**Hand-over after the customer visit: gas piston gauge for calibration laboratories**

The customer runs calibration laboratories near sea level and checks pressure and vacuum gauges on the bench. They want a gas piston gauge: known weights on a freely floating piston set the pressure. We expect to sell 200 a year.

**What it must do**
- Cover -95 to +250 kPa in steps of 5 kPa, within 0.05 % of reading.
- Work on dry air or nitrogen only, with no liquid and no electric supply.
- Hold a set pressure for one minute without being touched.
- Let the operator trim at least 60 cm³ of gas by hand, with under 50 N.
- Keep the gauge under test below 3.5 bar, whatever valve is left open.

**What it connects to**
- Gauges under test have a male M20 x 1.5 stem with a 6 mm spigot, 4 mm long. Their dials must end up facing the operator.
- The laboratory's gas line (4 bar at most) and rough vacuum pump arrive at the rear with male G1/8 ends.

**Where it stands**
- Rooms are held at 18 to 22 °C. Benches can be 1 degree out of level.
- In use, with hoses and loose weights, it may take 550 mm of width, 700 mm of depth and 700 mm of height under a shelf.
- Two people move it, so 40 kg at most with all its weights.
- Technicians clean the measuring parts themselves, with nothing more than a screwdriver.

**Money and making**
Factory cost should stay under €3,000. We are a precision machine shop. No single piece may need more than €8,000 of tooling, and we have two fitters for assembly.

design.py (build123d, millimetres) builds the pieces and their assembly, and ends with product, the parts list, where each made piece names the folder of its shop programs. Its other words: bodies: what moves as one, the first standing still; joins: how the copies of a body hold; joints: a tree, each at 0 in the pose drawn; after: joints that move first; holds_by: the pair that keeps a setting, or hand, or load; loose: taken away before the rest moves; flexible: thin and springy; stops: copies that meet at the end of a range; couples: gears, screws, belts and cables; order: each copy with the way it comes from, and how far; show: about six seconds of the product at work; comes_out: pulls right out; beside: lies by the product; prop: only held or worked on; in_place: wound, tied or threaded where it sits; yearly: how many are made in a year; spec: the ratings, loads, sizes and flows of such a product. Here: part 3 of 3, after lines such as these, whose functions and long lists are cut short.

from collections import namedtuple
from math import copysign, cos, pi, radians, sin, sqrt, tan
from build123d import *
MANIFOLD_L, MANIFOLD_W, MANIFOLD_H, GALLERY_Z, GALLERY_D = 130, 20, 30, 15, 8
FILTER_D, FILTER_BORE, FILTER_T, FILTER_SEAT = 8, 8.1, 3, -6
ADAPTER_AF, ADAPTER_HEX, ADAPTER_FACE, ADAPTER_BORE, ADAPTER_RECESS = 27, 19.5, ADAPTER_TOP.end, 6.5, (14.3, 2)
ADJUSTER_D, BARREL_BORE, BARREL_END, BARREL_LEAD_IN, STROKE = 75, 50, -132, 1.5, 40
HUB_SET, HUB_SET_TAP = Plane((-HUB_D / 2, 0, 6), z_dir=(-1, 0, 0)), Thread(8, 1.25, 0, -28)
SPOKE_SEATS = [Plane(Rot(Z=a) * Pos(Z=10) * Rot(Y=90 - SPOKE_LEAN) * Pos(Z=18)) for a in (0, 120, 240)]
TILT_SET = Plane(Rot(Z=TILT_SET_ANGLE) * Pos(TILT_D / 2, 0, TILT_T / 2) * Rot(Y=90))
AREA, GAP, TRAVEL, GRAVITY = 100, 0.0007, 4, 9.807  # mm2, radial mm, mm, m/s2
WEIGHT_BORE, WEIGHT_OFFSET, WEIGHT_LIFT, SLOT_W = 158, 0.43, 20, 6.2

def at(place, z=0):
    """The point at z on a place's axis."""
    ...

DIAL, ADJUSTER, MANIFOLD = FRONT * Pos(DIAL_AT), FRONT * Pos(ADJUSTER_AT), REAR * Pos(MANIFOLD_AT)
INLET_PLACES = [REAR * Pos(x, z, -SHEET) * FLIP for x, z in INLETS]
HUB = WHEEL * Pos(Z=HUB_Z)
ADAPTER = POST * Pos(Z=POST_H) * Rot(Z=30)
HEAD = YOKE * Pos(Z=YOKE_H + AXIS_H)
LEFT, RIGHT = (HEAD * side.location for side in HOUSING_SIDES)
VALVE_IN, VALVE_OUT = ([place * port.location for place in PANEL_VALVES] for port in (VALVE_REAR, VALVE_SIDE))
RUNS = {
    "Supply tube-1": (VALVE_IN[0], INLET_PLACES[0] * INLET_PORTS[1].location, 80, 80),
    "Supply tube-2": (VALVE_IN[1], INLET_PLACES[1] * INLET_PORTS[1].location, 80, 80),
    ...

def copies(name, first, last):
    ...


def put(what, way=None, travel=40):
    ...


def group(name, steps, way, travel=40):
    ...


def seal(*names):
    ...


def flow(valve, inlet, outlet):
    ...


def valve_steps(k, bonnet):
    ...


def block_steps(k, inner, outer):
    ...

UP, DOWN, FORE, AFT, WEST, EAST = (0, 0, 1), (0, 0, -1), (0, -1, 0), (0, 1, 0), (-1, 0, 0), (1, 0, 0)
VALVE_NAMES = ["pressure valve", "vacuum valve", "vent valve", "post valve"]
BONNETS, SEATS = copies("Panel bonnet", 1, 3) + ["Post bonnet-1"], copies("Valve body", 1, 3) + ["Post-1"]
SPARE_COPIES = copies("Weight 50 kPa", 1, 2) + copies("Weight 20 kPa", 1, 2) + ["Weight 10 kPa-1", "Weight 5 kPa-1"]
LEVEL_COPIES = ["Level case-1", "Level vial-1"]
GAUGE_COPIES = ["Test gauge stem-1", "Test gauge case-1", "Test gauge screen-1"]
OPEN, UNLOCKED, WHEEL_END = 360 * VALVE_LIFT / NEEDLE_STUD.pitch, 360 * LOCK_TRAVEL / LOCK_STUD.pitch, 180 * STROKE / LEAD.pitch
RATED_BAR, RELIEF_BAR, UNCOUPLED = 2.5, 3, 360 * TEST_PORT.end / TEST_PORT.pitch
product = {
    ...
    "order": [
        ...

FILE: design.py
        *group("front", [
            put("Front panel-1"), put(copies("Clinch nut", 15, 17), AFT),
            put(copies("Bezel half", 1, 2), FORE), put(copies("Bezel screw", 1, 6), AFT),
            put(["Monitor case-1", "Monitor dial-1", "Monitor pointer-1", "Monitor window-1"], FORE, 50), put(copies("Case screw", 9, 11), FORE),
            put(copies("Valve body", 1, 3), AFT), *[step for k in (1, 2, 3) for step in valve_steps(k, BONNETS[k - 1])],
            *group("nose", [put("Nose-1"), put("Flanged bush-1", FORE), put("Flanged bush-2", AFT), put("Lead screw-1", AFT, 110)], FORE, 90),
            put("Barrel-1", AFT, 90), put(copies("Nose screw", 1, 3), FORE),
            *group("plunger", [
                put("Plunger-1"), put("Lead nut-1", FORE), put(copies("Adjuster screw", 1, 3), FORE), seal("Barrel O-ring-1"),
            ], AFT, 120),
            put("Guide screw-1", UP, 20), put("Guide nut-1", UP, 20),
            *group("end cap", [put("End cap-1"), seal("Barrel O-ring-2")], AFT), put(copies("Adjuster screw", 4, 6), AFT),
            put([f"Fitting-{k}" for k in (1, 3, 7, 9, 13)], AFT), put(["Fitting-5", "Fitting-11", "Vent filter-1"], UP, 15),
        ], FORE, 200),
        put(copies("Case screw", 1, 4), FORE),
        *group("rear", [
            put("Rear panel-1"), put("Manifold-1", FORE), put(copies("Case screw", 12, 13), AFT),
            put(copies("Inlet", 1, 2), AFT), put(copies("Inlet nut", 1, 2), FORE), put(copies("Filter", 1, 2), AFT),
            put("Relief valve-1", FORE), put("Line filter-1", AFT),
            put([f"Fitting-{k}" for k in (2, 4, 10, 12, 14, 16)], FORE), put("Fitting-6", WEST), put("Fitting-8", EAST), put("Fitting-17", AFT),
        ], AFT, 70),
        put(copies("Case screw", 5, 8), AFT),
        {"put": list(RUNS), "in_place": "threaded"},
        put("Floor-1", DOWN), put(copies("Rubber foot", 1, 6), DOWN), put(copies("Foot screw", 1, 6), DOWN),
        put("Hub-1", FORE), put("Hub set screw-1", tuple(Plane(HUB * HUB_SET.location).z_dir)),
        *[put(f"{piece}-{k}", tuple(Plane(HUB * seat.location).z_dir), 20)
          for piece in ("Spoke", "Ball knob") for k, seat in enumerate(SPOKE_SEATS, 1)],
        *valve_steps(4, BONNETS[3]), put("Adapter O-ring-1", UP), put("Adapter-1", UP), put("Port O-ring-1", UP), put("Coupling nut-1", UP),
        *group("stand", [
            put("Base-1"), put("Yoke-1", UP), put(copies("Stand screw", 1, 4), DOWN),
            put(copies("Levelling screw", 1, 3), UP), put(copies("Lock nut", 1, 3), DOWN), put("Stop pin-1", WEST),
            *group("head", [
                put("Housing-1"), seal("Cylinder O-ring-1"), put("Trunnion O-ring-1", WEST),
                put("Gas trunnion-1", WEST), put("Plain trunnion-1", EAST), *block_steps(1, EAST, WEST), *block_steps(2, WEST, EAST),
            ], FORE, 130),
            put(copies("Stand screw", 5, 10), UP), put(copies("Fork prong", 1, 2), UP), put(copies("Stand screw", 11, 14), UP),
            put("Lock screw-1", EAST), put(copies("Keeper screw", 1, 2), FORE),
            put("Tilt knob-1", WEST), put("Tilt set screw-1", tuple(Plane(LEFT * TILT_SET.location).z_dir)),
            put("Union-1", WEST), put(["Elbow stud-1", "Elbow body-1"], WEST),
            *group("piston unit", [
                put("Piston-1"), put("Carrier-1", DOWN), put("Cap-1", UP, 60), put("Thrust ring-2", UP, 50),
                put("Cylinder-1", UP, 50), put("Thrust ring-1", UP), put("Piston stop-1", UP),
            ], DOWN, 50),
            *group("hanger", [put("Hanger stem-1"), put("Hanger foot-1", DOWN, 15)], DOWN, 21),
        ], UP),
        put(copies("Pad pin", 1, 3), WEST, 20),
        {"put": ["Head hose-1"], "in_place": "threaded"},
        {"put": ["Main weight-1"], "path": [(0, 0, WEIGHT_LIFT), (0, -110, 0)]},
        put(GAUGE_COPIES, UP), *[put(name, UP) for name in SPARE_COPIES], put(LEVEL_COPIES, UP),
    ],
    "show": [
        {"move": {"post valve": OPEN}, "seconds": 0.8},
        {"move": {"vacuum valve": OPEN / 2, "pointer": -24}, "seconds": 1},
        {"move": {"vacuum valve": 0}, "seconds": 0.7},
        {"move": {"handwheel": -540, "float.slide": TRAVEL / 2, "pointer": -25.5}, "seconds": 1.8},
        {"move": {"float.turn": 720}, "seconds": 2, "steady": True},
    ],
    "beside": SPARE_COPIES + LEVEL_COPIES,
    "spec": {
        "bar": RATED_BAR, "range_c": [18, 22],
        "mates": [["Coupling nut-1", "M20x1.5"], ["Inlet-1", "G1/8"], ["Inlet-2", "G1/8"]],
        "work": [{"drive": "handwheel", "by": "hand", "out": "plunger", "travel": STROKE, "newtons": 490}],
        # 25 N is the whole weight set on the upturned carrier; 9 N at most hangs from it as drawn
        "loads": [{"in": "Barrel-1", "bar": RELIEF_BAR}, {"in": "Housing-1", "bar": RELIEF_BAR}, {"on": "Carrier-1", "newtons": 25, "way": DOWN}],
        "flows": [
            *[flow(name, at(place, FILTER_SEAT - 2), at(HEAD)) for name, place in zip(VALVE_NAMES, INLET_PLACES)],
            flow("vent valve", at(MANIFOLD, GALLERY_Z), at(VALVE_OUT[2], -2)),
            flow("post valve", at(MANIFOLD, GALLERY_Z), at(ADAPTER, ADAPTER_HEX)),
        ],
    },
}
